Hi, I'd like you to start on a six-axis collaborative robot arm. It's for small workshops that load machines, pick and place, or test parts next to people, with no fence. They shift it from table to table, so it can't weigh more than 30 kg. It has to carry 5 kg, gripper included, at a 900 mm working radius, and come back to a point within ±0.05 mm. Base, shoulder and elbow should manage 150°/s and the wrist axes 200°/s. Base and wrist should turn at least 300° each way, so that programs rarely have to unwind. If it runs into somebody it must stop by 150 N, and it must not drop when the power goes. No cables on the outside, please, they always get caught. It works indoors with dust and the odd splash, so IP54.

It bolts to our standard table: four M8 on a 132 mm circle, and two 8 mm dowels opposite each other on a 128 mm circle, midway between the bolts. The tool face is ISO 9409-1-50-4-M6, with an 8-pin M8 socket next to it for 24 V grippers. Our existing cabinet feeds it 48 V and EtherCAT through one M23 hybrid cable; plan on 150 W in typical use. People teach it by hand, so they need a few buttons and status lights out at the wrist.

We expect to sell 1,000 a year. Built and tested, without the cabinet, it should cost us no more than about €6,500. We have our own turning, milling, grinding, sheet metal, welding and assembly, a few printers for prototypes, and regular suppliers for castings, forgings, extrusions, plastics, rubber, plating, heat treatment and circuit boards.

---

**What 5 kg at 900 mm asks of the shoulder**

The arm loads the shoulder most when it is level and fully stretched. The payload alone gives 5 × 9.81 × 0.90 = 44 N m at the shoulder, J2. I estimate the upper arm with its two drives at 10 kg, the forearm with elbow and J4 drive at 4 kg, two wrist bodies at 1.9 kg each and the tool end at 0.6 kg. At about 0.21, 0.62, 0.78, 0.88 and 0.90 m they add 81 N m. J2 therefore holds about 125 N m, and by the same sum J3 holds 49 and J4 8. With the tool turned outward and the load's centre 100 mm in front of the tool face, the load's lever grows to 1.02 m; J2 then holds about 130 N m and J4 13. Most of the shoulder's load is the arm itself, so mass far out is what I fight.

**Six joints from two modules**

A forked, in-line arm keeps its links in one plane, but it needs a second bearing at each fork and a different casting at nearly every joint. I set the joints side by side instead. Each is a barrel with a branch at right angles, and its output bolts to the body beside it. The upper arm runs 79 + 68 = 147 mm beside J1, and the elbow brings the forearm back to 25 mm. The links are 427 and 357 mm, and 116 mm of wrist makes 900 mm to the J6 axis. The wrist lies back in the upper arm's plane, so the elbow is limited to ±160°.

One drive size for all six joints would be the cheapest to stock. But a large joint weighs about 3.5 kg more than a small one, and three of them at the wrist would add some 84 N m to J2. Six sizes would be lightest, at 1,000 of each a year. Two sizes give 3,000 of each, which suits the cost target: J1 to J3 are 120 mm across, J4 to J6 are 82 mm.

**Gear, motor and brake**

A planetary gear with only 1 arcminute of play moves the tool 0.00029 × 900 = 0.26 mm, which rules it out for ±0.05 mm. I use strain wave gears of 100 to 1, bought as component sets and built into our own cases, which I expect to cost less than complete geared actuators.

The large set, size 32, is rated 137 N m. Its frameless motor gives 2.4 × 100 × 0.7 = 168 N m, and its 2 N m spring-applied brake holds 200 N m at the output. The small set is rated 24 N m. Its motor gives 0.42 × 100 × 0.7 = 29 N m and its brake holds 50. The drive boards limit the large joint's peak to 204 N m; the small joint's peak is 54.

A crossed roller bearing at each output takes tilt and thrust in one row: 60 × 90 × 13 in the large joint, 30 × 55 × 10 in the small. Each joint has an encoder on the motor shaft and another on the output. One step of the 19-bit output ring is 0.011 mm at 900 mm.

**Taking the cable through the turns**

Slip rings would allow endless turning, which nobody asked for, and would put sliding contacts in both power and bus. I keep every joint hollow instead. A centre tube turns with the output, and a PTFE liner inside it leaves 16 mm in the large joints and 9 mm in the small. The harness is loose cores in a braided sleeve, held by a grommet at the joint's own drive board and, across the joint, by a cable tie at the next board or by the base socket, so a turn spreads over a long free run. Each section is a finished lead, with plugs slim enough to pass the liner one behind the other.

**Links and seams**

Upper arm and forearm are round tubes that narrow to 85 and 62 mm, with 4.5 and 4 mm walls. If the full 204 N m reached the forearm's waist, its section modulus of 9,900 mm³ would see 21 MPa, against some 60 MPa in fatigue for heat-treated A356.

At each seam a spigot enters a socket, a pin clocks it and radial screws hold it. A large seam has sixteen M3 screws on a 50 mm radius, so 204 N m of bending puts 2 × 204 / (16 × 0.05) = 510 N on the worst one. Dry friction under about 4 kN of preload carries roughly 600 N; with the spigot's sealant, at a coefficient near 0.1, only 400. The screws must be larger there, or their faces kept dry. The forearm's root is smaller but still carries the elbow's moment: sixteen M2.5 on 32 mm see 800 N and hold about 400. That spigot is therefore 12 mm long and also bonded. The bond sees 204 / (π × 0.032² × 0.012) = 5.3 MPa; whether it lasts, warm and under changing load, isn't shown until samples are tested.

**Dust, splashes and hands**

A blue chloroprene band covers the screws of every seam and closes its edge. Lip seals close the turning gaps, an O-ring closes each drive in its housing, and foam squeezed from 2.5 to 1.7 mm closes the caps. The caps stand on pillars from the housing's ledge and are centred by ribs in its bore, so a push on a cap bypasses the encoders.

The J6 cap carries five keys under a silicone pad, and four lamps. It is 4 mm taller than the other wrist caps.

**Processes at 1,000 arms a year**

Base, housings, elbow and links are A356, gravity die cast. Milling them from solid would turn most of the metal into chips. Pressure die casting is out for housings, elbow and links, because their hollows are wider than their mouths (104 mm behind 100 mm in the large housing) and need sand cores. Only mating faces, bores and holes are machined.

Caps and elbow cover are moulded ABS. Gear cases, bearing plates and motor carriers are turned 6061. Output flanges are 7075. Hubs and clamp rings are C45. Motor shafts and centre tubes are steels that can be hardened where seals run. Bands, grommets and cable bushes are moulded rubber, and gaskets are die cut; gears, bearings, seals, motors, brakes, encoders and connectors are bought.

**Build and service**

Each drive is built as a cartridge on the bench: output bearing and gear, then the rotor with its bearings, then the stator. Two guide pins lead the stator over the magnets. The cartridge goes into its housing from the output side and is screwed down from the cap side. Encoders, drive board and pillars follow, and the joint is tested alone.

The arm is then joined from the base outward at notches that mark zero, with the harness drawn through as each seam closes and a band stretched over its screws. Plugs and caps come last. Board, encoders and brake can be reached again from under the cap.

**Check against the brief**

- Payload and radius: 427 + 357 + 116 = 900 mm is met; 5 kg there isn't shown, as a 5% margin rests on estimated masses. The links have to be weighed, and lightened if J2 passes its rating. J2 holds up to about 130 N m of its rated 137, with the load's centre 100 mm in front of the tool face. That is the thinnest margin of the six drives.
- Mass: met on the same estimates. The nominal figure is 25 kg; my sum of the links is 26.3 kg, of 30 allowed.
- Speed: the drives are rated 180 and 223°/s. The wrist's 200°/s takes 3,333 of 3,800 rpm. The 150°/s asked for takes 2,500 of the large motor's 3,000 rpm; whether it lifts the stretched arm at that speed is to be tested.
- Turning range: met, ±360° at base and wrist for 300° asked. There are no mechanical stops; the controller limits travel.
- Holding without power: met at rest, 200 N m against 130 at J2 and 50 against 13 at J4. How far a moving arm sags while the brakes close is to be tested.
- ±0.05 mm: to be tested.
- Stop by 150 N: missed at full speed. At 900 mm, 150°/s is 2.36 m/s, and 5 kg alone then press a clamped hand (75 N/mm) with 2.36 × √(5 × 75,000) = 1,445 N. Beside people the controller must go slower; how slow is to be worked out and tested, and the buyer asked whether that will do. Contact is sensed from motor current, so gear friction blurs it.
- IP54 and 150 W: to be tested.
- Table, tool face, sockets, buttons and lights, no outside cables: met as drawn, with M8 on 132 mm, 8 H7 on 128, M6 on 50, M23 and 8-pin M8 sockets, five keys, four lamps and the harness inside.
- €6,500: not costed; prices are still to be asked for. Two module sizes, gear component sets and castings serve it. Grinding a 0.02 mm nip to suit each output bearing works against it.

Known weak spots: the J6 cap could pass the forearm with only about 1.5 mm at some angles and pinch a finger there, and the tool can reach the forearm too. The controller must therefore bar every pair of J4 and J5 angles that leaves either of them less than the 25 mm that spares a finger, also while the arm is taught by hand; that isn't in the model yet. Both axes keep their ±360°, only not in every pairing. While a brake is freed without drive power the controller can't hold the arm back, so there the tool can still pinch, and so can the cap until it or the forearm is reshaped to leave that gap. The harness is a wearing part, whose life in turns has yet to be found by test. The bonded forearm can't be unscrewed from its elbow, so the two are replaced as one spare part of 1.3 kg, which is screwed to J3 and J4.

design.py (build123d, millimetres) builds the pieces and their assembly, and ends with product, the parts list, where each made piece names the folder of its shop programs. Its other words: bodies: what moves as one, the first standing still; joins: how the copies of a body hold; joints: a tree, each at 0 in the pose drawn; couples: gears, screws, belts and cables; cables: drawn only; order: each copy with the way it comes from, and how far; show: about six seconds of the product at work; stands: false if it is held, hung or bolted down; mounted: what a wall, door or bench holds; part_of: the larger machine; carries: the load of its use; yearly: how many are made in a year; spec: the ratings, loads, sizes and flows of such a product; drives: what moves each axis; tools: tool points with their payload; unit: two parts of one bought reducer or screw. Part 1 of 3:

FILE: design.py
"""Six-axis collaborative arm, 5 kg payload, 900 mm working radius."""

import functools
import math
from collections import defaultdict, namedtuple

from build123d import *


Bolts = namedtuple("Bolts", "d length circle count start")  # screws, pins or pillars, evenly spaced from the angle start

# Axes
SHOULDER_HEIGHT = 147
UPPER_ARM = 427
FOREARM = 357
FLANGE_REACH = 105  # from J5 to the tool face
UPPER_ARM_RISE = 44.5
TRAVEL = 360
ELBOW_TRAVEL = 160
RATIO = 100
PAYLOAD = 5
CONTACT_FORCE = 150  # N, at which the arm stops

# Fits and screws. Screws are class 12.9, set with a locking and sealing compound; flange sealant closes the gear's grease room.
# Every seam's spigot goes in with a non-setting sealant, which also fills the notch of its pin.
EDGE = 0.5  # lead-in chamfer
BREAK = 0.3  # on small edges
SLIP = 0.03  # play of a pilot, off the shaft
CLOSE = 0.02  # mean play of the pilots in flexspline and cam, H7/h7
CARRIER_PLAY = 0.05  # mean play of the large motor carrier on its bearing plate, H7/g7
BOND = 0.02  # room for retaining compound
TIGHT = 0.007  # k5 journal, for bearings with C3 clearance
PUSH = 0.01  # play of a ground h5 seat
NIP = 0.02  # closes when the screws are tightened, so that the inner ring of the output bearing is clamped; ground to suit each bearing
CLAMP_GAP = 0.1  # between clamp ring and gear case, so that the screws press the output bearing's split outer ring shut
BUSH_TIGHT = 0.08  # plastics on aluminium
RUBBER_TIGHT = 0.15  # silicone in a hole, a side
PIN_TIGHT = 0.01  # an m6 dowel is so much over size, and its hole is reamed so much under
RUN = 0.2  # between a band and the housing that turns past it
PITCH = {2: 0.4, 2.5: 0.45, 3: 0.5, 4: 0.7, 5: 0.8, 6: 1, 8: 1.25}
CLEARANCE = {2: 2.4, 2.5: 2.9, 3: 3.4, 4: 4.5, 5: 5.5, 6: 6.6, 8: 9}
HEAD = {2: (3.8, 1.5), 2.5: (4.5, 2), 3: (5.5, 2.5), 4: (7, 3), 5: (8.5, 4), 6: (10, 5), 8: (13, 6)}  # ISO 4762: head, key
PILLAR_FLATS = {2.5: 5, 3: 5.5}
PILLAR_STUD = 6
BOARD = 1.6
DRAFT = 1.5
CORE_ROUND = 2  # inside corners of the castings
SEAT_CORNER = 1.6  # of a pocket for a screw's head
O_RING_LEAD = (2, 20)  # length and angle of the lead-in to ISO 3601-2

# Caps
CAP_SLANT = 24
CAP_RIB = (4, 1.2, 0.5)  # width, thickness at the tip, draft; eight ribs centre a cap in its housing
CAP_RIB_SPREAD, CAP_RIB_REACH, CAP_RIB_PLAY = 32, 4.5, 0.1  # degrees to each side of a screw; past the cap's edge; in the bore
GASKET, GASKET_GAP = 2.5, 1.7  # self-adhesive closed-cell foam, free and fitted
THIN_GASKET, THIN_GASKET_GAP, GASKET_WIDTH = 1.5, 1, 3.4  # under elbow cover and base plate

# Bands
BAND_SQUEEZE = 0.4  # a band is so much wider than its place, so that its edges seal
CATCH = 0.6  # by which the output flange holds the slide ring, and the slide ring the band's bead


class LARGE:
    """J1 to J3. z runs from the output seam to the cap, x along the branch."""

    name = "Large"
    barrel, wall, skirt = 120, 4, 2.5
    branch_z, branch_x, blend = 68, 79, 3
    cap_seam, cap_z, cap_top, cap_wall, cap_edge = 107, 148, 110, 2.5, 2.5
    neck, rebate, band = 118, 7, 1.5
    band_grip = 1.15  # a band is moulded so much a side smaller than its rebate
    socket, spigot, spigot_bore, link_wall = 100, 10, 86, 4.5
    seam_screws, seam_screw_z = Bolts(3, 10, 108.6, 16, 11.25), 4  # radial, heads on this circle
    seam_pin = Bolts(3, 10, 88, 1, 0)  # radial, from this circle outward
    branch_bore, branch_floor, window = 104, 38, (28, 82, 112)  # cable window: width, from, to
    flange_recess, flange_floor, collar = 62, 3, 109
    roller = (60, 90, 13, 74.2, 4.9)  # crossed roller bearing: bore, outside, width, pitch circle, roller
    roller_z, pilot, hub_shoulder, cup_room = 9, 3, (66, 2.5), 1.2  # cup_room: behind the flexspline, whose floor flexes
    output_seal, input_seal, tube_seal = (70, 80, 5), (38, 48, 4), (20, 26, 4)
    case, case_bore, waist, o_ring, cord = 113, 86, (93, 26, 37), 107, 2
    gear_size, teeth, spline, boss, cup_bore = 32, 81.3, (110, 14), (52, 6.8), 26  # strain wave cup set 32-100
    gear_length, gear_hub, gear_play = 44, 6.2, 0.035  # to its data sheet: over all; the stock input hub above the ring; mean play of the ring, H7/h7
    tube, tube_bore = 20, 17
    bearing, tube_bearing, bearing_boss = (40, 52, 7), (20, 27, 4), 57
    plate, nose, shaft_bore, shaft_collar = 3.5, 5, 24, (54, 1)  # nose: the input seal's seat reaches so far into the cam
    stator, stack, winding, stator_bore, rotor_bore, stator_rim = 85, 23, 5.5, 63, 51, 2.2
    carrier, carrier_flange, ledge, rear_seat = 91, 5, 6, 5
    brake, disc, square, shaft_end = (69, 14), 55, 34, 32
    encoder, board, board_hole = 44, 89, 18
    flange_screws = Bolts(6, 25, 44, 8, 22.5)
    clamp_screws = Bolts(4, 12, 101, 8, 22.5)
    cup_screws = Bolts(5, 16, 40, 8, 0)
    ledge_screws = Bolts(5, 40, 100, 12, 0)  # they clamp the circular spline too
    spline_screws = Bolts(3, 25, ledge_screws.circle, 4, 15)
    carrier_screws = Bolts(3, 25, ledge_screws.circle, 2, 165)
    guide_pins, guide_depth = Bolts(5, 55, ledge_screws.circle, 2, 75), 10
    cam_screws = Bolts(3, 12, 32, 6, 0)
    brake_screws = Bolts(3, 20, 62, 3, 0)
    low_pillars = Bolts(3, 20, 79, 4, 45)
    high_pillars = low_pillars._replace(length=6)
    board_screws = low_pillars._replace(length=6)
    cap_screws = Bolts(3, 6, 98, 4, 45)
    cap_pillars = cap_screws._replace(length=65)
    lead_r, lead_root_r, lead_notch_r, lead, wire, bend = 37.5, 37.5, 34, 4, 2.8, 12  # motor lead, supply wire and its bend into the centre tube
    socket_size, side_plug_x, drop_x = (9, 9.5, 6), 30, 52  # each of a port's two sockets: deep, wide, high; the harness runs down beside the motor at drop_x
    rated, peak, speed = 137, 204, 180


class SMALL:
    """J4 to J6, laid out like the large joint."""

    name = "Small"
    barrel, wall, skirt = 82, 3, 2
    branch_z, branch_x, blend = 61, 55, 3
    cap_seam, cap_z, cap_top, cap_wall, cap_edge = 95, 126, 79, 2, 1
    neck, rebate, band = 80, 5.5, 1.2
    band_grip = 0.8
    socket, spigot, spigot_bore, link_wall = 68, 7, 55, 4
    seam_screws, seam_screw_z = Bolts(2.5, 8, 72.2, 12, 15), 3
    seam_pin = Bolts(2.5, 8, 56, 1, 0)
    branch_bore, branch_floor, window = 70, 29, (18, 69, 92)
    flange_recess, flange_floor, collar = 36, 2.5, 73
    roller = (30, 55, 10, 42.1, 3.8)
    roller_z, pilot, hub_shoulder, cup_room = 7.5, 2.5, (36, 2), 0.8
    output_seal, input_seal, tube_seal = (38, 46, 4), (24, 32, 4), (12, 16, 3)
    case, case_bore, waist, o_ring, cord = 75, 45, (63, 21, 36), 71, 1.5
    gear_size, teeth, spline, boss, cup_bore = 17, 43.2, (60, 6.5), (27.2, 3.6), 14  # strain wave cup set 17-100
    gear_length, gear_hub, gear_play = 32.5, 4.6, 0.03
    tube, tube_bore = 12, 10
    bearing, tube_bearing, bearing_boss = (25, 32, 4), (12, 18, 4), 35.5
    plate, nose, shaft_bore, shaft_collar = 4, 0, 13, (29, 1)
    stator, stack, winding, stator_bore, rotor_bore, stator_rim = 50, 14, 4, 35, 26, 1.6
    carrier, carrier_flange, ledge, rear_seat = 61, 9, 6, 3.5
    brake, disc, square, shaft_end = (44, 12), 34, 22, 21
    encoder, board, board_hole = 30, 60.5, 14
    flange_screws = Bolts(4, 20, 21, 6, 30)
    clamp_screws = Bolts(2.5, 10, 65, 8, 22.5)
    cup_screws = Bolts(3, 10, 20, 6, 0)
    ledge_screws = Bolts(3, 25, 68, 8, 0)
    spline_screws = Bolts(3, 16, 54, 12, 15)
    carrier_screws = Bolts(2.5, 12, ledge_screws.circle, 2, 67.5)
    guide_pins, guide_depth = Bolts(3, 30, ledge_screws.circle, 2, 157.5), 8
    cam_screws = Bolts(2, 8, 20, 6, 0)
    brake_screws = Bolts(2, 16, 39.5, 3, 0)
    low_pillars = Bolts(2.5, 20, 54, 4, 45)
    high_pillars = low_pillars._replace(length=6)
    board_screws = low_pillars._replace(length=6)
    cap_screws = Bolts(2.5, 6, 68, 4, 22.5)
    cap_pillars = cap_screws._replace(length=55)
    lead_r, lead_root_r, lead_notch_r, lead, wire, bend = 24.5, 22.5, 18.5, 2.8, 2, 10
    socket_size, side_plug_x, drop_x = (7, 7.5, 5.5), 18, 36
    rated, peak, speed = 24, 54, 223


class ROOT(SMALL):
    """The seam of elbow and forearm: wrist size outside, but it carries the load of J3, so it is deeper, thicker and bonded."""

    socket, spigot, spigot_bore, branch_bore = 64, 12, 52, 66
    seam_screws = SMALL.seam_screws._replace(length=10, count=16, start=11.25)
    seam_pin = SMALL.seam_pin._replace(circle=54)


AIR_GAP = 0.6  # motor
MAGNET_OVERHANG = (1.5, 2.5)  # before and behind the stack
WINDING_ROOM = 1  # round the end windings, as the motor's data sheet asks; steel stays twice as far
SLOTS, POLES = 18, 20
STEP = 1  # shoulders, lips and gaps inside a drive
REGISTER = 2  # length of a centring pilot
SPLINE_LIP = 3  # length of the lips by which gear case and bearing plate are centred on the large circular spline
TUBE_LEAD = (1, 15)  # length and angle of the centre tube's lead-in
NOSE_WALL, NOSE_FLARE = 2, 3  # round the input seal
ENCODER_HEIGHT, ENCODER_HUB = 2.5, 3
SET_SCREW, SET_SCREW_Z, SET_SCREW_ANGLES = (2, 4), 1.8, (150, 210)  # in the hub of an encoder ring
CONE_TIP, CONE_SEAT = 0.5, (1, 1.6)  # flat of a 90 degree cone point; hole and countersink that take it in the centre tube
ENCODER_PLATE, PLATE_OPENING = 2.5, 74  # thickness; degrees left open toward -x for key and plugs
PLATE_PIN, PLATE_PIN_DEPTH, PLATE_PIN_ANGLES = (3, 30), 6, (25, 250)  # dowels from carrier to encoder plate
PLATE_SLOT = (3.6, PLATE_PIN[0] + SLIP)  # length and width, for the second dowel
READ_HEAD, READ_SINK = (7, 16, 3), 1.5
READ_GAP = 0.3  # given by dowels and pegs
MOTOR_READ_ANGLE, OUTPUT_READ_ANGLE = 50, 0
READ_SCREWS, READ_PEGS = Bolts(2, 4, 6, 2, 90), Bolts(2, 2, 13, 2, 90)
READ_SOCKET_ANGLES, RIM_SOCKET_INSET = (103, 77), 3.7  # at the board's rim, where the cap lays it open
SHIM = 0.2  # friction shims on both faces of the hub
GROMMET_DEPTH, GROMMET_WALL, BUSH_MOUTH = 2.5, 1.5, 1.5
LINER, LINER_PLAY = 0.5, 0.3  # a side, and across the drawn bore; the centre tube's liner is captive between bush and grommet
MOTOR_LEAD_ANGLE, BRAKE_LEAD_ANGLE = 195, 160
LEAD_NOTCH = (14, 4.2)  # width and corner; the motor's plug passes through it
SIGNAL_PLUG, MOTOR_PLUG = (4, 8, 4.5), (5, 11, 6)
MOTOR_TAIL, MOTOR_TAIL_PITCH = 1.5, 3.5  # holes of the motor's socket
THERMISTOR_TAIL_X, THERMISTOR_LEAD_Y = 2, 3.5  # its two signal contacts, outside the phases, and their pair of cores, beside the motor's lead
SIGNAL_LEAD, BUS_PAIR, RAIL_CORE, SLEEVE = 1.2, 1.4, 1, 0.5  # ribbon; twisted pair, thin core and braided sleeve of the harness
DROP_BEND, DROP_Y = 8.5, 1  # the harness bends over the board's rim, and aside from the cap's rib
TIE, TIE_HEAD = (2.5, 1), (4.7, 3.6, 5)  # strap and head of a cable tie
TIE_HOLE, TIE_SPAN, TIE_GAP = 3, 13, 6.5  # its two holes in a board, and how far they lie before the plugs


def stack_up(j):
    """The heights inside a joint, each piece standing on the one before."""
    j.stacked = j.spline[0] > j.ledge_screws.circle  # the gear fills its case, so the carrier stands on the bearing plate
    j.clamp_z = j.skirt + EDGE
    j.case_z = j.roller_z + REGISTER
    j.hub_z = j.roller_z + j.pilot
    j.flange_top = j.hub_z - SHIM - NIP
    j.roller_top = j.roller_z + j.roller[2]
    j.cup_z = j.roller_top + j.hub_shoulder[1] + j.cup_room
    j.hub_top = j.cup_z + REGISTER
    j.cup = round(j.gear_length - j.gear_hub - j.spline[1], 1)  # from the cup's mounting face to the circular spline's
    j.spline_z = j.cup_z + j.cup
    j.plate_z = j.spline_z + j.spline[1]
    j.plate_top = j.plate_z + j.plate
    j.carrier_z = j.plate_top if j.stacked else j.plate_z + REGISTER
    j.case_top = j.spline_z + SPLINE_LIP if j.stacked else j.carrier_z
    j.thread_z = j.spline_z if j.stacked else j.case_top
    j.ledge_z = j.carrier_z + j.carrier_flange
    j.ledge_top = j.ledge_z + j.ledge
    j.seal_z = j.plate_z - j.nose
    j.seal_top = j.seal_z + j.input_seal[2]
    j.shaft_z = j.seal_z - EDGE - REGISTER
    j.front_bearing_z = j.seal_top + STEP
    j.track_top = j.front_bearing_z - (j.bearing[0] - j.input_seal[0]) / 2
    j.rotor_z = j.front_bearing_z + j.bearing[2] + EDGE + j.shaft_collar[1]
    j.stator_z = j.rotor_z + MAGNET_OVERHANG[0]
    j.rotor_top = j.stator_z + j.stack + MAGNET_OVERHANG[1]
    j.floor_z = j.stator_z + j.stack + j.winding + WINDING_ROOM
    j.spring_z = j.floor_z + j.rear_seat
    j.rear_bearing_z = j.spring_z - j.bearing[2]
    j.brake_z = j.spring_z + 2 * STEP
    j.encoder_plate_z = j.brake_z + j.low_pillars.length
    j.shaft_top = j.encoder_plate_z - EDGE
    j.tube_bearing_z = j.shaft_top - j.tube_bearing[2]
    j.tube_seal_top = j.shaft_z + j.tube_seal[2]
    j.motor_ring_z = j.shaft_top - ENCODER_HEIGHT - ENCODER_HUB
    j.output_ring_z = j.shaft_top + EDGE
    j.output_ring_top = j.output_ring_z + ENCODER_HUB + ENCODER_HEIGHT
    j.tube_top = j.output_ring_top - EDGE
    j.board_z = j.encoder_plate_z + ENCODER_PLATE + j.high_pillars.length
    j.board_top = j.board_z + BOARD
    j.housing_bore = j.case + 0.2
    j.room = j.barrel - 2 * j.wall
    j.socket_depth = j.spigot + STEP
    j.seam_pin_z = j.seam_pin.d / 2 + STEP
    j.read_r = j.encoder / 2 + READ_GAP + READ_HEAD[0] / 2
    j.rim_socket_r = j.board / 2 - RIM_SOCKET_INSET
    j.groove = round(j.housing_bore - 1.6 * j.cord)
    j.groove_z = j.case_z + 4
    j.catch_z = (j.skirt - RUN) / 2
    j.branch = Plane((j.branch_x, 0, j.branch_z), x_dir=(0, 0, 1), z_dir=(1, 0, 0))
    j.seam = Plane(Pos(0, 0, j.cap_seam) * Rot(0, -CAP_SLANT, 0))
    j.rim = j.seam.offset(-GASKET_GAP)


stack_up(LARGE)
stack_up(SMALL)
stack_up(ROOT)

# Base. Sections are height, half width and fullness (2 is round).
BASE_HEIGHT = SHOULDER_HEIGHT - LARGE.branch_z
FOOT = 11
BASE_SECTIONS = [(FOOT - 1, 72.5, 3), (20, 67, 2.7), (32, 63, 2.4), (45, 61, 2.2), (59, 59.8, 2.05), (BASE_HEIGHT - LARGE.rebate, LARGE.neck / 2, 2)]
FOOT_BOLTS = Bolts(8, 20, 132, 4, 45)
FOOT_BOLT_SINK = 3
TABLE_TOP = FOOT_BOLTS.length + FOOT_BOLT_SINK - FOOT  # the mounting face, above the tips of the bolts
ZERO_MARK = (1.6, 7)  # width and length of the notch that marks the zero of J1
MARK_DEPTH, MARK_DRAFT = 0.6, 20  # of its mate, and of the like pair at each other turning seam
FOOT_PINS = Bolts(8, 8, 128, 2, 0)  # dowel holes 8 H7
POCKET_X, POCKET_R, POCKET_DRAFT = 37.5, 14.5, 1
BASE_BORE, BASE_GASKET_SEAT = 92, 101
BASE_PLATE = (114, 1.5)
BASE_RECESS = 5
BASE_PLATE_SCREWS = Bolts(3, 8, 107, 4, 0)
INLET_Y, INLET_Z, INLET_PAD = 69, 36, 32
INLET_THREAD = (20, 1.5)
EARTH_SCREW = Bolts(4, 8, 80, 1, 180)
EARTH_BOSS, EARTH_Z = 12, 22
EARTH_TAG = (8, 0.8, 14)  # ring, thickness, to the barrel's end
BASE_SOCKET = Plane((0, 0, BASE_HEIGHT), x_dir=(0, 1, 0), z_dir=(0, 0, 1))

# Links: distance from the middle and diameter; both ends are alike.
UPPER_ARM_TUBE = UPPER_ARM - 2 * LARGE.branch_x
UPPER_ARM_WAIST = [(0, 85), (57, 91), (86, 100), (114, 111), (UPPER_ARM_TUBE / 2, LARGE.neck)]
ELBOW_BRANCH_X, ELBOW_BRANCH_Z = 67, 54
FOREARM_TUBE = FOREARM - ELBOW_BRANCH_X - SMALL.branch_x
FOREARM_WAIST = [(0, 62), (40, 66), (80, 75), (FOREARM_TUBE / 2, SMALL.neck)]

# Elbow and its cover; z runs from the J3 seam to the front.
ELBOW_LENGTH = 97
ELBOW_SECTIONS = [(LARGE.rebate, LARGE.neck / 2, 2), (30, 59.5, 2.1), (55, 59, 2.3), (78, 57, 2.6), (ELBOW_LENGTH, 54.5, 2.8)]
ELBOW_WALL, ELBOW_OPENING, HOOK_LAND = 4, 88, 93  # the land is milled behind the opening
ELBOW_SOCKET = Plane((0, 0, 0), x_dir=(1, 0, 0), z_dir=(0, 0, -1))
ELBOW_BRANCH = Plane((ELBOW_BRANCH_X, 0, ELBOW_BRANCH_Z), x_dir=(0, 0, 1), z_dir=(1, 0, 0))
COVER_SECTIONS = [(0, 54, 2.8), (3, 53.2, 2.8), (5.5, 51.6, 2.8), (7.3, 49, 2.8), (8, 46, 2.8)]
PANEL_SECTIONS = [(3.5, 32, 3.2), (4.5, 34.5, 3.15), (6.8, 37, 3.1), (8, 39.5, 3)]
COVER_WALL = 2.2
HOOK_WIDTH, HOOK_THICK, HOOK_BARB = 8, 1.3, 0.5  # four hooks
HOOK_LEAD, HOOK_BACK = 15, 30  # degrees by which a barb's nose slopes, and its back, so that it lets go
COVER_PEGS = Bolts(3, 11, 98, 2, 45)  # they clock the cover before the hooks touch
PEG_POINT, PEG_SINK = 2.5, 1  # length of a peg's point; countersink of its hole
SEAL_RIB = (50, 1.3)  # half width and thickness of the rib that presses the gasket
SEAL_GROOVE = (1.7, 2.5)  # width and depth, between that rib and the rim
PRY_NOTCH, PRY_X = (6, 1.5), 10  # in the rim on the underside, beside a hook and outside the gasket

# Faces of the caps: radius and height above the cap's rim
CROWN = [(36, 0), (33.5, 3.5), (0, 5)]
CROWN_BLEND = 1.5  # at the crown's foot; the corner under it is rounded by one wall more
GUTTER = [(37.8, 0), (37, -1.5), (30.3, -1.5), (29.3, 0)]
DISH = [(28, 0), (24, -3)]
DISH_BOSS = (32, 0.6)  # the hexagon in the dish: across corners, height
KEY_CAP_RISE, KEY_PILLAR_RISE = 4, 5  # above the other wrist caps; so its rim passes the forearm at every angle of J4 and J5
KEY_GUTTER = [(37.8, 0), (37, -1), (27, -1), (26.3, 0)]
KEY_RIB_ROOT, KEY_CAP_CORNER = 0.8, 0.6  # radii inside the cap
KEY_PAD = 43
KEY_PAD_SUNK = 0.3  # below the cap's face, so that a brush works no key
KEY_CIRCLE, KEY_DIMPLE = 28, 8
LENS, LENS_CIRCLE, LENS_ANGLE = (4, 10), 61, 45
KEY_BOARD, KEY_BOARD_DEPTH = 62, 7.5
KEY_BOARD_SCREWS = Bolts(2.2, 6.5, 54, 4, 67.5)
KEY_BOSS, KEY_PILOT = 5, 1.7
KEY_PAD_SQUEEZE, KEY_PLAY = 0.7, 0.4  # of the pad's rim, and between nub and switch
KEY_EAR = (10, 2)  # width and thickness of the fork that clocks the pad
KEY_SWITCH, KEY_NUB = 2.5, 5.4  # height of a tact switch, and the nub that presses it

# Tool end; z runs from the J6 seam to the tool face, which follows ISO 9409-1-50-4-M6.
TOOL_LENGTH = FLANGE_REACH - SMALL.branch_z
TOOL_SPIGOT, TOOL_RECESS = (63, 6.5), (31.5, 6)
TOOL_SCREWS, TOOL_PIN = Bolts(6, 9, 50, 4, 45), Bolts(6, 7, 50, 1, 0)
TOOL_ROOM = (66, 28)
TOOL_BOARD = 60
TOOL_PILLARS = Bolts(2.5, 5, 52, 3, 60)
TOOL_OUTLET_Z, TOOL_OUTLET_X, TOOL_OUTLET_THREAD = 14.5, 39, (10, 0.75)
TOOL_SOCKET = ELBOW_SOCKET


# Sketches and features that many pieces share

def broken(corners):
    """An outline of (r, z) or (r, z, chamfer) with its chamfers drawn."""
    points = []
    for before, here, after in zip(corners[-1:] + corners, corners, corners[1:] + corners[:1]):
        if len(here) == 2:
            points.append(here)
            continue
        for other in (before, after):
            share = here[2] / math.dist(here[:2], other[:2])
            points.append((here[0] + (other[0] - here[0]) * share, here[1] + (other[1] - here[1]) * share))
    return points


def half_section(corners):
    with BuildSketch(Plane.XZ) as sketch:
        with BuildLine():
            Polyline(*broken(corners), close=True)
        make_face()
    return sketch.sketch


def ring_section(bore, outside, low, high, edge=None):
    corners = [(bore / 2, low), (outside / 2, low), (outside / 2, high), (bore / 2, high)]
    return half_section([(*c, edge) for c in corners] if edge else corners)


def polar(r, angle):
    return r * math.cos(math.radians(angle)), r * math.sin(math.radians(angle))


def angles(bolts):
    return [bolts.start + k * 360 / bolts.count for k in range(bolts.count)]


def spots(bolts):
    return [polar(bolts.circle / 2, a) for a in angles(bolts)]


def lean(height, angle=DRAFT):
    return height * math.tan(math.radians(angle))


def rounded_square(z, half, fullness):
    """A section between a circle and a square."""
    reach = lambda a: half / sum(abs(c) ** fullness for c in polar(1, a)) ** (1 / fullness)
    with BuildSketch(Plane.XY.offset(z)) as sketch:
        with BuildLine():
            add(Edge.make_spline([Vector(*polar(reach(a), a)) for a in range(135, 495, 15)], periodic=True, parameters=list(range(25))))
        make_face()
    return sketch.sketch


UP = (Align.CENTER, Align.CENTER, Align.MIN)
DOWN = (Align.CENTER, Align.CENTER, Align.MAX)

# A set of like holes. Each mouth is a place whose z points out of the metal; sink is the depth of a counterbore of diameter head.
Holes = namedtuple("Holes", "kind d depth mouths blind head sink pitch", defaults=(False, 0, 0, None))


def mouths(where, z, facing):
    """Mouths on a face at z that looks up (1) or down (-1)."""
    return [Location((x, y, z), (0 if facing > 0 else 180, 0, 0)) for x, y in (spots(where) if isinstance(where, Bolts) else where)]


def radial(bolts, r, z, frame=Plane.XY):
    return [frame.location * Rot(0, 0, a) * Location((r, 0, z), (0, 90, 0)) for a in angles(bolts)]


def sunk(bolts):
    return bolts.d + 0.2


def clear(bolts, z, facing, depth, sink=0):
    return Holes("drill", CLEARANCE[bolts.d], depth, mouths(bolts, z, facing), head=HEAD[bolts.d][0] + 0.5 if sink else 0, sink=sink)


def tapped(bolts, z, facing, depth, blind=False):
    return Holes("tap", bolts.d, depth, mouths(bolts, z, facing), blind)


def tapped_for(bolts, z, facing, grip):
    """Blind threads for screws that first pass through grip."""
    return tapped(bolts, z, facing, math.ceil(round(bolts.length - grip + 2 * PITCH[bolts.d], 2)), True)


def pilot_of(holes):
    """Diameter and depth of the drill that comes before a tap or reamer."""
    if holes.kind == "tap":
        pitch = holes.pitch or PITCH[holes.d]
        return round(holes.d - pitch, 2), holes.depth + 3 * pitch * holes.blind
    if holes.kind == "ream":
        return round(round(holes.d, 1) - 0.15, 2), holes.depth
    return holes.d, holes.depth


def drill(*sets):
    """Cuts sets of holes into the part that is being built."""
    for holes in sets:
        with Locations(*holes.mouths):
            Cylinder(holes.d / 2, holes.depth, align=DOWN, mode=Mode.SUBTRACT)
            if holes.blind and holes.kind == "tap":
                d, depth = pilot_of(holes)
                Cylinder(d / 2, depth, align=DOWN, mode=Mode.SUBTRACT)
            if holes.sink:
                Cylinder(holes.head / 2, holes.sink, align=DOWN, mode=Mode.SUBTRACT)


def break_mouths(*sets):
    """Countersinks holes where a hand meets them."""
    for holes in sets:
        with Locations(*holes.mouths):
            Cone(holes.d / 2, holes.d / 2 + BREAK, BREAK, align=DOWN, mode=Mode.SUBTRACT)


# A seam: the socket's end lies on z = 0 of its frame and the spigot goes in toward -z.

def socket_holes(j, frame):
    s = j.seam_screws
    return [Holes("drill", s.d + 0.2, (s.circle - j.socket) / 2 + BREAK, radial(s, s.circle / 2, -j.seam_screw_z, frame))]


def seat_width(j):
    """Of the milled pockets in which the heads of the seam's screws lie."""
    return HEAD[j.seam_screws.d][0] + 2 * SEAT_CORNER


def spigot_holes(j, frame, blind=False):
    r, depth = j.socket / 2, (j.socket - j.spigot_bore) / 2 + BREAK
    return [Holes("tap", j.seam_screws.d, depth, radial(j.seam_screws, r, -j.seam_screw_z, frame), blind),
            Holes("ream", j.seam_pin.d - PIN_TIGHT, depth, radial(j.seam_pin, r, -j.seam_pin_z, frame), blind)]


def notch_size(j):
    """Width and depth of the notch that takes the spigot's pin."""
    return j.seam_pin.d + 0.1, j.seam_pin_z + j.seam_pin.d / 2 + BREAK


def cut_socket(j, frame):
    r, (wide, deep) = j.socket / 2, notch_size(j)
    axis = Axis(frame.origin, frame.z_dir)
    revolve(frame.location * half_section([(0, 0), (r + EDGE, 0), (r, -EDGE), (r, -j.socket_depth), (0, -j.socket_depth)]), axis, mode=Mode.SUBTRACT)
    revolve(frame.location * ring_section(j.neck - 2 * j.band, j.neck + 2, -j.rebate, 0), axis, mode=Mode.SUBTRACT)
    with Locations(frame.location * Pos((j.neck + j.socket) / 4, 0, 0)):
        Box((j.neck - j.socket) / 2 + 2, wide, deep, align=DOWN, mode=Mode.SUBTRACT)
    with BuildSketch(frame) as seats:
        with PolarLocations(j.neck / 2, j.seam_screws.count, j.seam_screws.start):
            RectangleRounded(j.neck - j.seam_screws.circle, seat_width(j), SEAT_CORNER)
    extrude(seats.sketch, -j.rebate, mode=Mode.SUBTRACT)
    drill(*socket_holes(j, frame))


def cut_mark(start, along, taper=MARK_DRAFT):
    """A zero mark in a wall that faces +y or -y. It runs from start, at a band's edge, away from the seam."""
    out = Vector(0, math.copysign(1, start[1]))
    with BuildPart(mode=Mode.PRIVATE) as mark:
        with BuildSketch(Plane(Vector(start) + out * EDGE, x_dir=along, z_dir=-out)):
            with Locations((ZERO_MARK[1] / 2 - REGISTER, 0)):
                SlotOverall(ZERO_MARK[1] + 2 * REGISTER, ZERO_MARK[0] + 2 * lean(EDGE, taper))
        extrude(amount=MARK_DEPTH + EDGE, taper=taper)
    add(mark.part, mode=Mode.SUBTRACT)


# Base

@functools.cache
def base_casting(stock=0):
    """The base as it leaves the die, with stock on the faces that are machined."""
    low, half, fullness = BASE_SECTIONS[0]
    neck_z, top = BASE_SECTIONS[-1][0], BASE_HEIGHT + stock
    with BuildPart() as base:
        loft([rounded_square(-stock, half + lean(low + stock), fullness), rounded_square(low, half, fullness)], ruled=True)
        loft([rounded_square(*row) for row in BASE_SECTIONS])
        revolve(half_section([(0, neck_z), (LARGE.neck / 2 - BREAK, neck_z), (LARGE.neck / 2 - BREAK - lean(top - neck_z), top), (0, top)]), Axis.Z)
        with BuildSketch(Plane.XY.offset(FOOT)):
            with GridLocations(4 * POCKET_X, 4 * POCKET_X, 2, 2):
                RectangleRounded(2 * POCKET_X, 2 * POCKET_X, POCKET_R)
        for pocket in extrude(amount=top, mode=Mode.PRIVATE).solids():
            add(pocket.draft(pocket.faces().filter_by(Plane.XY, reverse=True), Plane.XY.offset(FOOT), -POCKET_DRAFT), mode=Mode.SUBTRACT)
        with BuildSketch(Plane((0, INLET_Y + STEP + BREAK, INLET_Z), x_dir=(1, 0, 0), z_dir=(0, -1, -lean(1)))):  # pad of the inlet
            with BuildLine():
                r, low = INLET_PAD / 2, FOOT / 2 - INLET_Z
                Polyline((-r, 1), (-r - 2, low), (r + 2, low), (r, 1))
                ThreePointArc((r, 1), (0, r), (-r, 1))
            make_face()
        extrude(amount=INLET_Y - LARGE.socket / 2, dir=(0, -1, 0))
        revolve(half_section([(0, -stock), (BASE_BORE / 2 - lean(stock), -stock), (BASE_BORE / 2 + lean(top), top), (0, top)]), Axis.Z, mode=Mode.SUBTRACT)
        with BuildSketch(Plane.XY.offset(EARTH_Z)):  # lug of the earth screw
            with Locations((-EARTH_SCREW.circle / 2 - EARTH_BOSS / 2, 0)):
                SlotCenterToCenter(EARTH_BOSS, EARTH_BOSS)
        extrude(amount=-EARTH_Z - stock, taper=-DRAFT)
        with Locations((0, -LARGE.neck / 2, neck_z - ZERO_MARK[1])):
            Cone(ZERO_MARK[0] / 2, ZERO_MARK[0] / 2 + lean(top - neck_z + ZERO_MARK[1]), top - neck_z + ZERO_MARK[1], align=UP, mode=Mode.SUBTRACT)
    return base.part


INLET = Location((0, INLET_Y, INLET_Z), (-90, 0, 0))
BASE_UNDER_HOLES = [tapped_for(BASE_PLATE_SCREWS, BASE_RECESS, -1, BASE_PLATE[1]), Holes("ream", FOOT_PINS.d, FOOT_PINS.length, mouths(FOOT_PINS, 0, -1), True)]
BASE_BOLT_HOLES = [clear(FOOT_BOLTS, FOOT, 1, FOOT, FOOT_BOLT_SINK)]
BASE_WIRING_HOLES = [Holes("tap", INLET_THREAD[0], INLET_Y + 3 - BASE_BORE / 2, [INLET * Pos(0, 0, 2)], head=INLET_PAD - 4, sink=2, pitch=INLET_THREAD[1]),
                     tapped_for(EARTH_SCREW, EARTH_Z, 1, EARTH_TAG[1])]


def make_base():
    with BuildPart() as base:
        add(base_casting())
        chamfer(base.faces().sort_by(Axis.Z)[0].outer_wire().edges(), EDGE)
        cut_socket(LARGE, BASE_SOCKET)
        Cylinder(BASE_PLATE[0] / 2 + BREAK, BASE_RECESS, align=UP, mode=Mode.SUBTRACT)
        Cylinder(BASE_GASKET_SEAT / 2, BASE_RECESS + THIN_GASKET_GAP, align=UP, mode=Mode.SUBTRACT)
        drill(*BASE_UNDER_HOLES, *BASE_BOLT_HOLES, *BASE_WIRING_HOLES)
        Cone(BASE_PLATE[0] / 2 + BREAK + EDGE, BASE_PLATE[0] / 2 + BREAK, EDGE, align=UP, mode=Mode.SUBTRACT)
        break_mouths(BASE_UNDER_HOLES[1])
    return base.part


def make_base_plate():
    with BuildPart() as plate:
        Cylinder(BASE_PLATE[0] / 2, BASE_PLATE[1], align=UP)
        drill(clear(BASE_PLATE_SCREWS, 0, -1, BASE_PLATE[1]))
    return plate.part


def make_base_gasket():
    outside = BASE_GASKET_SEAT - 2 * RUN
    with BuildPart() as gasket:
        revolve(ring_section(outside - 2 * GASKET_WIDTH, outside, 0, THIN_GASKET), Axis.Z)
    return gasket.part


# Housings

def junction(part, x):
    """The curved edges where a branch along x meets its barrel."""
    return [e for e in part.edges() if e.bounding_box().size.Z > 1 and e.bounding_box().size.Y > 10 and 0 < e.bounding_box().min.X < x - 1]


@functools.cache
def housing_body(j, stock=0):
    with BuildPart() as body:
        with Locations((0, 0, j.skirt - stock)):
            Cylinder(j.barrel / 2, j.cap_z, rotation=(0, 0, 180), align=UP)
        with Locations(j.branch.offset(stock)):
            Cylinder(j.neck / 2, j.branch_x + stock, align=DOWN)
        fillet(junction(body.part, j.branch_x), j.blend)
        split(bisect_by=j.rim.offset(stock), keep=Keep.BOTTOM)
        cut_mark((0, -j.barrel / 2, j.skirt), (0, 0, 1))
        cut_mark((j.branch_x - j.rebate, j.neck / 2, j.branch_z), (-1, 0, 0))
    return body.part


@functools.cache
def branch_room(j):
    """The hollow behind the branch's socket, and the cable window into the barrel."""
    wide, low, high = j.window
    with BuildPart() as room:
        with Locations(j.branch.offset(-j.socket_depth)):
            Cylinder(j.branch_bore / 2, j.branch_x - j.socket_depth - j.branch_floor, align=DOWN)
        Cylinder(j.barrel / 2, j.cap_z, rotation=(0, 0, 180), align=UP, mode=Mode.SUBTRACT)
        fillet(room.edges().filter_by_position(Axis.X, 0, j.branch_x - j.socket_depth - STEP), CORE_ROUND)
        with BuildSketch(Plane.YZ.offset(j.barrel / 2 + STEP)):
            with Locations((0, (low + high) / 2)):
                RectangleRounded(wide, high - low, wide / 4)
        extrude(amount=-2 * j.wall - STEP)
    return room.part


def housing_holes(j):
    return [clear(j.ledge_screws, j.ledge_top, 1, j.ledge), Holes("drill", j.guide_pins.d + 0.2, j.ledge, mouths(j.guide_pins, j.ledge_top, 1)),
            tapped(j.cap_pillars, j.ledge_top, 1, j.ledge)]


def make_housing(j):
    bore, room = j.housing_bore / 2, j.room / 2
    with BuildPart() as housing:
        add(housing_body(j))
        revolve(Rot(0, 0, 180) * half_section([(0, j.skirt), (bore + lean(*O_RING_LEAD), j.skirt), (bore, j.skirt + O_RING_LEAD[0]), (bore, j.ledge_z), (j.carrier / 2, j.ledge_z, STEP),
                                               (j.carrier / 2, j.ledge_top), (room, j.ledge_top), (room, j.cap_z), (0, j.cap_z)]), Axis.Z, mode=Mode.SUBTRACT)
        add(branch_room(j), mode=Mode.SUBTRACT)
        cut_socket(j, j.branch)
        drill(*housing_holes(j))
    return housing.part


# Links

def link_curve(waist, wall=0):
    """The side of a link as (r, z), from one shoulder to the other."""
    middle = waist[-1][0]
    return [(d / 2 - wall, middle - x) for x, d in waist[:0:-1]] + [(d / 2 - wall, middle + x) for x, d in waist]


def link_section(j, waist, ends):
    """Half section of a link; ends are the outlines of its root and its tip, from the bore out to the shoulder."""
    length, inside = 2 * waist[-1][0], link_curve(waist, j.link_wall)[1:-1]
    root, tip = ([inside[0], (end[0][0], STEP), *end, link_curve(waist)[0]] for end in ends)
    with BuildSketch(Plane.XZ) as sketch:
        with BuildLine():
            Polyline(*root)
            Spline(*link_curve(waist))
            Polyline(*[(r, length - z) for r, z in tip])
            Spline(*inside)
        make_face()
    return sketch.sketch


def spigot_outline(j):
    r = (j.socket - SLIP) / 2
    return [(j.spigot_bore / 2, -j.spigot), (r - EDGE, -j.spigot), (r, EDGE - j.spigot), (r, 0)]


def link_holes(root, tip, waist):
    return spigot_holes(root, Plane.XY) + spigot_holes(tip, Plane((0, 0, 2 * waist[-1][0]), x_dir=(1, 0, 0), z_dir=(0, 0, -1)))


def make_upper_arm():
    with BuildPart() as link:
        revolve(link_section(LARGE, UPPER_ARM_WAIST, [spigot_outline(LARGE)] * 2), Axis.Z)
        drill(*link_holes(LARGE, LARGE, UPPER_ARM_WAIST))
    return link.part


def make_forearm():
    with BuildPart() as link:
        revolve(Rot(0, 0, 180) * link_section(SMALL, FOREARM_WAIST, [spigot_outline(ROOT), spigot_outline(SMALL)]), Axis.Z)
        drill(*link_holes(ROOT, SMALL, FOREARM_WAIST))
    return link.part


# Elbow

@functools.cache
def elbow_body(stock=0):
    with BuildPart() as body:
        loft([rounded_square(*row) for row in ELBOW_SECTIONS])
        with Locations(ELBOW_BRANCH.offset(stock)):
            Cylinder(SMALL.neck / 2, ELBOW_BRANCH_X + stock, align=DOWN)
        fillet(junction(body.part, ELBOW_BRANCH_X), SMALL.blend - EDGE)
        with Locations((0, 0, LARGE.rebate)):
            Cylinder(LARGE.neck / 2 - BREAK, LARGE.rebate + stock, align=DOWN)
        cut_mark((0, -LARGE.neck / 2, LARGE.rebate), (0, 0, 1))
    return body.part


@functools.cache
def elbow_room(stock=0):
    rows = [(z, half - ELBOW_WALL, fullness) for z, half, fullness in ELBOW_SECTIONS]
    with BuildPart() as room:
        loft([rounded_square(*row) for row in [(LARGE.socket_depth, LARGE.branch_bore / 2, 2), *rows[1:-1], (ELBOW_LENGTH - ELBOW_WALL - STEP - BREAK, *rows[-1][1:])]])
        fillet(room.edges().sort_by(Axis.Z)[-1], CORE_ROUND)
        with Locations(ELBOW_BRANCH.offset(-ROOT.socket_depth)):
            Cylinder(ROOT.branch_bore / 2, ELBOW_BRANCH_X / 2, align=DOWN)
        with Locations((0, 0, ELBOW_LENGTH)):
            Cylinder(ELBOW_OPENING / 2 - stock, 2 * ELBOW_WALL, align=DOWN)
    return room.part


PEG_HOLES = Holes("drill", COVER_PEGS.d + 0.4, 2 * ELBOW_WALL, mouths(COVER_PEGS, ELBOW_LENGTH, 1))


def make_elbow():
    with BuildPart() as elbow:
        add(elbow_body())
        chamfer(elbow.faces().sort_by(Axis.Z)[-1].edges(), BREAK)
        add(elbow_room(), mode=Mode.SUBTRACT)
        with Locations((0, 0, ELBOW_LENGTH - ELBOW_WALL)):
            Cylinder(HOOK_LAND / 2, ELBOW_WALL, align=DOWN, mode=Mode.SUBTRACT)
        with Locations((0, 0, ELBOW_LENGTH)):
            Cone(ELBOW_OPENING / 2, ELBOW_OPENING / 2 + EDGE, EDGE, align=DOWN, mode=Mode.SUBTRACT)
        cut_socket(LARGE, ELBOW_SOCKET)
        cut_socket(ROOT, ELBOW_BRANCH)
        with Locations(*PEG_HOLES.mouths):
            CounterSinkHole(PEG_HOLES.d / 2, PEG_HOLES.d / 2 + PEG_SINK, PEG_HOLES.depth, 90)
    return elbow.part


def screw_bosses(screws, low, high, depth):
    """Cored bosses for thread-forming screws, from their ends at low up into a wall at high."""
    with Locations(*mouths(screws, low, 1)):
        Cone(KEY_BOSS / 2, KEY_BOSS / 2 + lean(high - low), high - low, align=UP)
        Cone(KEY_PILOT / 2, KEY_PILOT / 2 - lean(depth, 0.6), depth, align=UP, mode=Mode.SUBTRACT)


HOOK_CATCH = -THIN_GASKET_GAP - ELBOW_WALL
HOOK_CREST = HOOK_CATCH - lean(HOOK_BARB, HOOK_BACK)


def cover_hook(root):
    r, crest, half = ELBOW_OPENING / 2 - 0.1, ELBOW_OPENING / 2 + HOOK_BARB, HOOK_WIDTH / 2
    back, tip = r - HOOK_THICK, HOOK_CREST - lean(crest - r + BREAK, 90 - HOOK_LEAD)
    with BuildPart() as hook:
        revolve(Rot(0, 0, -15) * half_section([(back - lean(root - tip, 1), root), (back, tip), (r - BREAK, tip), (crest, HOOK_CREST), (r, HOOK_CATCH), (r, 0), (crest, 0),
                                               (crest + lean(root, 1), root)]), Axis.Z, 30)
        with BuildSketch(Plane.YZ):
            Polygon((-half, tip), (half, tip), (half + lean(root - tip), root), (-half - lean(root - tip), root), align=None)
        extrude(amount=ELBOW_OPENING, mode=Mode.INTERSECT)
    return hook.part


def pry_notch():
    with BuildPart() as notch:
        with BuildSketch():
            with Locations((PRY_X, -COVER_SECTIONS[0][1])):
                Rectangle(PRY_NOTCH[0], 2 * (COVER_WALL + STEP))
        extrude(amount=PRY_NOTCH[1], taper=2 * DRAFT)
    return notch.part


def make_elbow_cover():
    fullness, top, w, (rib, thick), (wide, deep) = COVER_SECTIONS[0][2], COVER_SECTIONS[-1][0], COVER_WALL, SEAL_RIB, SEAL_GROOVE
    with BuildPart() as room:
        loft([rounded_square(z * (top - w) / top, half - w * (1 - (z / top) ** 3 * 0.7), n) for z, half, n in COVER_SECTIONS])
        loft([rounded_square(z - w, half + w / 4, n) for z, half, n in PANEL_SECTIONS], mode=Mode.SUBTRACT)
        loft([rounded_square(z, rib - thick - lean(z), fullness) for z in (-STEP, top)], ruled=True, mode=Mode.INTERSECT)
    with BuildPart() as groove:
        loft([rounded_square(z, rib + wide - lean(z), fullness) for z in (0, deep)], ruled=True)
        loft([rounded_square(z, rib + lean(z), fullness) for z in (0, deep)], ruled=True, mode=Mode.SUBTRACT)
    with BuildPart() as cover:
        loft([rounded_square(*row) for row in COVER_SECTIONS])
        loft([rounded_square(*row) for row in PANEL_SECTIONS], mode=Mode.SUBTRACT)
        add([room.part, groove.part, pry_notch()], mode=Mode.SUBTRACT)
        hook, r, shank = cover_hook(top - w / 2), COVER_PEGS.d / 2, COVER_PEGS.length - PEG_POINT + top - w / 2
        with PolarLocations(0, 4):
            add(hook)
        with Locations(*mouths(COVER_PEGS, PEG_POINT - COVER_PEGS.length, 1)):
            Cone(r, r + lean(shank, 0.6), shank, align=UP)
            Cone(EDGE, r, PEG_POINT, align=DOWN)
    return cover.part


def make_elbow_gasket():
    with BuildPart() as gasket:
        extrude(rounded_square(0, SEAL_RIB[0] + EDGE, COVER_SECTIONS[0][2]), THIN_GASKET)
        Cylinder(ELBOW_OPENING / 2 + EDGE + RUN, THIN_GASKET, align=UP, mode=Mode.SUBTRACT)
        with Locations(*spots(COVER_PEGS)):
            Hole(PEG_HOLES.d / 2 + PEG_SINK)
    return gasket.part


# Caps, drawn where they sit on their joint

def cap_sections(j, top, inset=0):
    """The slanted mouth of a cap and its round top."""
    r = j.barrel / 2 - inset
    with BuildSketch(j.seam) as mouth:
        Ellipse(r / math.cos(math.radians(CAP_SLANT)), r)
    with BuildSketch(Plane.XY.offset(top)) as lid:
        Circle(j.cap_top / 2 - 0.9 * inset)
    return [mouth.sketch, lid.sketch]


def cap_room(j, top):
    with BuildPart() as room:
        loft(cap_sections(j, top, j.cap_wall), ruled=True)
        fillet(room.edges().sort_by(Axis.Z)[-1], 0.3 * j.cap_wall)
    return room.part

def cap_seat(j, rise=0):
    """Height of the faces under the cap's screw heads."""
    return j.cap_z + rise - sunk(j.cap_screws) + (GUTTER[1][1] if j is SMALL else 0)


def cap_foot(j, rise=0):
    """Height of the pillars that carry the cap; they stand on the housing's ledge."""
    return j.ledge_top + j.cap_pillars.length + rise


def cap_wells(j, top, rise=0):
    """Wells for the cap's screws, whose ends stand on the pillars."""
    s, foot, seat = j.cap_screws, cap_foot(j, rise), cap_seat(j, rise)
    r, high = HEAD[s.d][0] / 2 + 0.25, top - j.cap_wall + 0.2 - foot
    with Locations(*mouths(s, foot, 1)):
        Cone(r + 1.4, r + 1.4 + lean(high), high, align=UP)
        Cone(CLEARANCE[s.d] / 2 + lean(seat - foot), CLEARANCE[s.d] / 2, seat - foot, align=UP, mode=Mode.SUBTRACT)
    with Locations(*mouths(s, seat, 1)):
        Cone(r, r + lean(top - seat), top - seat, align=UP, mode=Mode.SUBTRACT)


def cap_blades(j, top):
    """The cap's ribs, before they are trimmed to its wall."""
    (wide, thick, draft), r = CAP_RIB, j.room / 2 - CAP_RIB_PLAY
    with BuildPart() as ribs:
        for angle in (a + side * CAP_RIB_SPREAD for a in angles(j.cap_screws) for side in (-1, 1)):
            tip = j.cap_seam + lean(polar(r, angle)[0], CAP_SLANT) - CAP_RIB_REACH
            grow, outside = lean(top - tip, draft), r + j.wall
            with BuildPart(mode=Mode.PRIVATE) as rib:
                extrude(half_section([(r - wide, tip), (r - STEP, tip), (outside, tip + j.wall + STEP), (outside, top), (r - wide - grow, top)]), wide, both=True)
                with BuildSketch(Plane.YZ):
                    Polygon((-thick / 2, tip), (thick / 2, tip), (thick / 2 + grow, top), (-thick / 2 - grow, top), align=None)
                extrude(amount=j.barrel, mode=Mode.INTERSECT)
            add(rib.part, rotation=(0, 0, angle))
    return ribs.part


def cap_ribs(j, top):
    """Ribs on the cap's wall, whose ends reach into the housing's bore and take a push from the side."""
    with BuildPart() as ribs:
        add(cap_blades(j, top))
        with BuildPart(mode=Mode.INTERSECT):
            loft(cap_sections(j, top, j.cap_wall - EDGE), ruled=True)
            with BuildPart():
                Cylinder(j.room / 2 - CAP_RIB_PLAY, top, align=UP)
                split(bisect_by=j.seam, keep=Keep.BOTTOM)
    return ribs.part


def crown_section(z, inset):
    (foot, _), (r, shoulder), (_, peak) = CROWN
    with BuildSketch(Plane.XZ) as sketch:
        with BuildLine():
            Polyline((0, z + peak), (0, z), (foot - inset, z), (r - inset, z + shoulder))
            TangentArc((0, z + peak), (r - inset, z + shoulder), tangent=(1, 0))
        make_face()
        fillet(sketch.vertices().sort_by(Axis.X)[-2], 4 - inset)
    return sketch.sketch


def make_large_cap():
    j = LARGE
    with BuildPart() as cap:
        loft(cap_sections(j, j.cap_z), ruled=True)
        fillet(cap.edges().sort_by(Axis.Z)[-1], j.cap_edge)
        revolve(crown_section(j.cap_z, 0), Axis.Z)
        fillet(cap.edges().sort_by_distance((0, CROWN[0][0], j.cap_z))[0], CROWN_BLEND)
        add(cap_room(j, j.cap_z - j.cap_wall), mode=Mode.SUBTRACT)
        revolve(crown_section(j.cap_z - j.cap_wall, j.cap_wall / 2), Axis.Z, mode=Mode.SUBTRACT)
        fillet(cap.edges().sort_by_distance((0, CROWN[0][0], j.cap_z - j.cap_wall))[0], CROWN_BLEND + j.cap_wall)
        add(cap_ribs(j, j.cap_z - j.cap_wall + RUN))
        cap_wells(j, j.cap_z)
    return cap.part


def make_wrist_cap():
    j = SMALL
    face = lambda rows: [(r, j.cap_z + z) for r, z in rows]
    under = GUTTER[1][1] - j.cap_wall
    (mouth, _), (floor, deep) = DISH
    with BuildPart() as cap:
        loft(cap_sections(j, j.cap_z), ruled=True)
        fillet(cap.edges().sort_by(Axis.Z)[-1], j.cap_edge)
        add(cap_room(j, j.cap_z + under), mode=Mode.SUBTRACT)
        revolve(half_section(face([(0, under), (mouth - 1, under), (floor + 1, deep - j.cap_wall), (0, deep - j.cap_wall)])), Axis.Z)
        revolve(half_section(face(GUTTER)), Axis.Z, mode=Mode.SUBTRACT)
        revolve(half_section(face([(0, 0), *DISH, (0, deep)])), Axis.Z, mode=Mode.SUBTRACT)
        for inset, mode in ((0, Mode.ADD), (j.cap_wall, Mode.SUBTRACT)):
            with BuildSketch(Plane.XY.offset(j.cap_z + deep - inset)):
                RegularPolygon(DISH_BOSS[0] / 2 - inset, 6)
                fillet(vertices(), 2 * STEP)
            extrude(amount=DISH_BOSS[1], taper=30, mode=mode)
        add(cap_ribs(j, j.cap_z + under + RUN))
        cap_wells(j, j.cap_z)
    return cap.part


KEY_FACE = SMALL.cap_z + KEY_CAP_RISE
KEY_UNDER = KEY_FACE + KEY_GUTTER[1][1] - SMALL.cap_wall
KEY_BOARD_TOP = KEY_FACE - KEY_BOARD_DEPTH
LENSES = [Rot(0, 0, LENS_ANGLE + a) * Pos(LENS_CIRCLE / 2, 0, KEY_UNDER) for a in range(0, 360, 90)]
KEYS = [(0, 0), *(polar(KEY_CIRCLE / 2, a) for a in range(0, 360, 90))]


def lens_body(play, height):
    with BuildPart() as body:
        with BuildSketch():
            SlotOverall(LENS[1] - play, LENS[0] - play, rotation=90)
        extrude(amount=height, taper=DRAFT)
    return body.part


def key_cap_room():
    """The hollow between the key cap's ribs, which are long and so are rounded at their roots."""
    j = SMALL
    with BuildPart() as room:
        loft(cap_sections(j, KEY_UNDER, j.cap_wall), ruled=True)
        add(cap_blades(j, KEY_UNDER + RUN), mode=Mode.SUBTRACT)
        wall = room.faces().filter_by(GeomType.PLANE, reverse=True)
        fillet([edge for edge in wall.edges() if abs(edge.tangent_at(0.5).Z) > 0.9], KEY_RIB_ROOT)
        fillet(room.faces().sort_by(Axis.Z)[-1].edges(), KEY_CAP_CORNER)
    return room.part


def make_key_cap():
    j = SMALL
    with BuildPart() as cap:
        loft(cap_sections(j, KEY_FACE), ruled=True)
        fillet(cap.edges().sort_by(Axis.Z)[-1], j.cap_edge)
        add(key_cap_room(), mode=Mode.SUBTRACT)
        revolve(half_section([(r, KEY_FACE + z) for r, z in KEY_GUTTER]), Axis.Z, mode=Mode.SUBTRACT)
        with Locations((0, 0, KEY_UNDER)):
            Cone(KEY_PAD / 2 + lean(KEY_FACE - KEY_UNDER), KEY_PAD / 2, KEY_FACE - KEY_UNDER, align=UP, mode=Mode.SUBTRACT)
        window = lens_body(0, j.cap_wall)
        with Locations(*LENSES):
            add(window, mode=Mode.SUBTRACT)
        with BuildPart():  # the ribs' ends
            add(cap_ribs(j, KEY_UNDER + RUN))
            split(bisect_by=j.seam, keep=Keep.BOTTOM)
        cap_wells(j, KEY_FACE, KEY_PILLAR_RISE)
        screw_bosses(KEY_BOARD_SCREWS, KEY_BOARD_TOP, KEY_UNDER + EDGE, KEY_BOARD_SCREWS.length - BOARD + 0.6)
    return cap.part


def make_lens():
    with BuildPart() as lens:
        add(lens_body(0.1, SMALL.cap_wall + EDGE))
        with BuildSketch():
            SlotOverall(LENS[1] + 2, LENS[0] + 2, rotation=90)
        extrude(amount=-1, taper=-DRAFT)
    return lens.part


def make_key_pad():
    """Squeezed between key board and cap; a nub under each key reaches down to its switch."""
    r, under, top, w = KEY_PAD / 2, KEY_UNDER - KEY_BOARD_TOP, KEY_BOARD_DEPTH - KEY_PAD_SUNK, SMALL.cap_wall
    with BuildPart() as pad:
        revolve(half_section([(r - 1, 0), (r - EDGE, -KEY_PAD_SQUEEZE), (r + 1, -KEY_PAD_SQUEEZE), (r + 1.7, 0), (r + 1.5, under), (r, under), (r - lean(top - under), top), (0, top), (0, top - w), (r - w, top - w)]), Axis.Z)
        fillet(pad.edges().filter_by(GeomType.CIRCLE).sort_by(Axis.Z)[-1], EDGE)
        with BuildSketch(Plane.XY.rotated((0, 0, KEY_BOARD_SCREWS.start))):
            with Locations((r + EDGE, 0)):
                Rectangle(KEY_BOARD_SCREWS.circle / 2 - r + STEP, KEY_EAR[0], align=(Align.MIN, Align.CENTER))
            with Locations((KEY_BOARD_SCREWS.circle / 2 + KEY_BOSS / 2, 0)):
                SlotCenterToCenter(KEY_BOSS, KEY_BOSS + RUN, mode=Mode.SUBTRACT)
        extrude(amount=KEY_EAR[1])
        with Locations(*mouths(KEYS, top, 1)):
            Cone(KEY_DIMPLE / 2 - 1, KEY_DIMPLE / 2, 0.4, align=DOWN, mode=Mode.SUBTRACT)
        with Locations(*mouths(KEYS, top - w, 1)):
            Cone(KEY_NUB / 2, KEY_NUB / 2 + BREAK, top - w - KEY_SWITCH - KEY_PLAY, align=DOWN)
    return pad.part


def make_gasket(j):
    stretch = 1 / math.cos(math.radians(CAP_SLANT))
    outer, inner = j.barrel / 2 - RUN, j.room / 2
    with BuildPart() as gasket:
        with BuildSketch():
            Ellipse(outer * stretch, outer)
            Ellipse(inner * stretch, inner, mode=Mode.SUBTRACT)
        extrude(amount=GASKET)
    return gasket.part


def make_band(j, turning):
    """Covers a seam's screws; at a turning seam also the slide ring, under whose rim its bead hooks.
    It is drawn as moulded. Fitted, it is stretched by 2% or more, of which 40 K of warming takes 0.55% and the mould's scatter 0.6%."""
    bore, outside = j.neck / 2 - j.band - j.band_grip, j.neck / 2 - RUN
    low, top = (-j.rebate - BAND_SQUEEZE, j.skirt - 2 * RUN) if turning else (-j.rebate - BAND_SQUEEZE / 2, BAND_SQUEEZE / 2)
    bead = [(bore, j.catch_z), (bore - CATCH, j.catch_z), (bore - CATCH, BREAK), (bore, 0)] if turning else []
    with BuildPart() as band:
        revolve(half_section([(bore, low), (outside, low), (outside, top), (bore, top), *bead]), Axis.Z)
        fillet(band.edges().filter_by(GeomType.CIRCLE).group_by(SortBy.RADIUS)[-1], EDGE)
    return band.part


def slide_ring_outline(j):
    """Its foot is shut in between the output flange's rim and the socket's end, so it stays when warmth has eased its press fit."""
    bore, rim, outside, top = (j.collar - BUSH_TIGHT) / 2, (j.collar + RUN) / 2 + CATCH, j.neck / 2 - j.band, j.skirt - RUN
    return [(bore, 0), (outside - CATCH, 0), (outside - CATCH, j.catch_z), (outside, j.catch_z), (outside, top), (rim, top), (rim, j.catch_z), (bore, j.catch_z, RUN / 2)]


def make_slide_ring(j):
    with BuildPart() as ring:
        revolve(half_section(slide_ring_outline(j)), Axis.Z)
    return ring.part


# Tool end

def tool_flange_outline(socket=SMALL.socket):
    j, top = SMALL, TOOL_LENGTH
    r, spigot, shoulder = j.neck / 2, (TOOL_SPIGOT[0] - SLIP) / 2, top - TOOL_SPIGOT[1]
    return [(0, TOOL_ROOM[1]), (TOOL_ROOM[0] / 2, TOOL_ROOM[1]), (TOOL_ROOM[0] / 2, j.socket_depth), (socket / 2, j.socket_depth), (socket / 2, 0, EDGE),
            (r - j.band, 0), (r - j.band, j.rebate), (r, j.rebate), (r, shoulder, 4), (spigot, shoulder), (spigot, top, EDGE),
            (TOOL_RECESS[0] / 2, top, EDGE), (TOOL_RECESS[0] / 2, top - TOOL_RECESS[1]), (0, top - TOOL_RECESS[1])]


TOOL_MARK = (0, SMALL.neck / 2, SMALL.rebate)
OUTLET = Location((TOOL_OUTLET_X, 0, TOOL_OUTLET_Z), (0, 90, 0))
TOOL_FACE_HOLES = [tapped(TOOL_SCREWS, TOOL_LENGTH, 1, TOOL_SCREWS.length, True), Holes("ream", TOOL_PIN.d, TOOL_PIN.length, mouths(TOOL_PIN, TOOL_LENGTH, 1), True)]
TOOL_ROOM_HOLES = [tapped(TOOL_PILLARS, TOOL_ROOM[1], -1, PILLAR_STUD + 1, True)]
TOOL_OUTLET_HOLES = [Holes("tap", TOOL_OUTLET_THREAD[0], (SMALL.neck - TOOL_ROOM[0]) / 2 + EDGE, [OUTLET * Pos(0, 0, 1)], head=14, sink=1, pitch=TOOL_OUTLET_THREAD[1])]


def make_tool_flange():
    with BuildPart() as flange:
        revolve(Rot(0, 0, 180) * half_section(tool_flange_outline()), Axis.Z)
        cut_socket(SMALL, TOOL_SOCKET)
        cut_mark(TOOL_MARK, (0, 0, 1), 0)
        drill(*TOOL_FACE_HOLES, *TOOL_ROOM_HOLES, *TOOL_OUTLET_HOLES)
        break_mouths(*TOOL_FACE_HOLES)
    return flange.part


# The drive cartridge: made pieces, most of them drawn at their height in the joint

def ring_width(bearing):
    return 0.16 * (bearing[1] - bearing[0])


def output_flange_outline(j):
    spigot, seal, pilot, back = (j.socket - SLIP) / 2, j.output_seal[0] / 2, (j.roller[0] - SLIP) / 2, j.skirt - RUN
    return [(j.tube / 2, -j.flange_floor, BREAK), (j.flange_recess / 2, -j.flange_floor), (j.flange_recess / 2, -j.spigot, STEP), (spigot, -j.spigot, EDGE), (spigot, 0),
            (j.collar / 2, 0, BREAK), (j.collar / 2, j.catch_z), (j.collar / 2 + CATCH, j.catch_z), (j.collar / 2 + CATCH, back),
            (seal, back), (seal, j.roller_z, EDGE), (pilot, j.roller_z), (pilot, j.flange_top, EDGE),
            (j.tube / 2 + STEP, j.flange_top), (j.tube / 2 + STEP, j.hub_z - REGISTER), (j.tube / 2, j.hub_z - REGISTER, BREAK)]


def output_flange_holes(j):
    return [clear(j.flange_screws, j.flange_top, 1, j.flange_top + j.flange_floor)]


def make_output_flange(j):
    with BuildPart() as flange:
        revolve(Rot(0, 0, 180) * half_section(output_flange_outline(j)), Axis.Z)
        drill(*output_flange_holes(j), *spigot_holes(j, Plane.XY, True))
    return flange.part


def make_cable_bush(j):
    """Snaps into the output flange and keeps the liner in. The harness turns and slides freely in its rounded mouth."""
    r, bore, head, catch, top = j.tube / 2, j.tube_bore / 2 - LINER, -j.flange_floor, j.hub_z - REGISTER, j.hub_z - RUN
    low, body, collar = head - STEP, r + RUBBER_TIGHT, r + STEP - RUN
    with BuildPart() as bush:
        revolve(half_section([(bore, low), (collar, low), (collar, head), (body, head), (body, catch), (r + EDGE, catch), (r + EDGE, catch + EDGE), (r - EDGE, top), (bore, top)]), Axis.Z)
        fillet(bush.edges().filter_by(GeomType.CIRCLE).group_by(Axis.Z)[0].sort_by(SortBy.RADIUS)[0], BUSH_MOUTH)
    return bush.part


def hub_outline(j, stock=0):
    """stock is left on the bearing's seat and the end face for grinding."""
    seat, collar, shoulder, boss = (j.roller[0] - PUSH) / 2 + stock, j.tube / 2 + STEP + RUN, j.hub_shoulder[0] / 2, j.boss[0] / 2
    face, back, top, bore, pilot = j.hub_z - stock, j.cup_z - j.cup_room, j.cup_z - SHIM, (j.tube + BOND) / 2, (j.cup_bore - CLOSE) / 2
    return [(bore, j.hub_z + STEP, BREAK), (collar, j.hub_z + STEP), (collar, face), (seat, face, EDGE + 2 * stock), (seat, j.roller_top),
            (shoulder, j.roller_top), (shoulder, back, BREAK), (boss, back), (boss, top, BREAK), (pilot, top), (pilot, j.hub_top, BREAK), (bore, j.hub_top)]


def hub_holes(j):
    return [tapped(screws, j.cup_z - SHIM, 1, j.cup_z - SHIM - j.hub_z) for screws in (j.flange_screws, j.cup_screws)]


def make_hub(j):
    with BuildPart() as hub:
        revolve(half_section(hub_outline(j)), Axis.Z)
        drill(*hub_holes(j))
    return hub.part
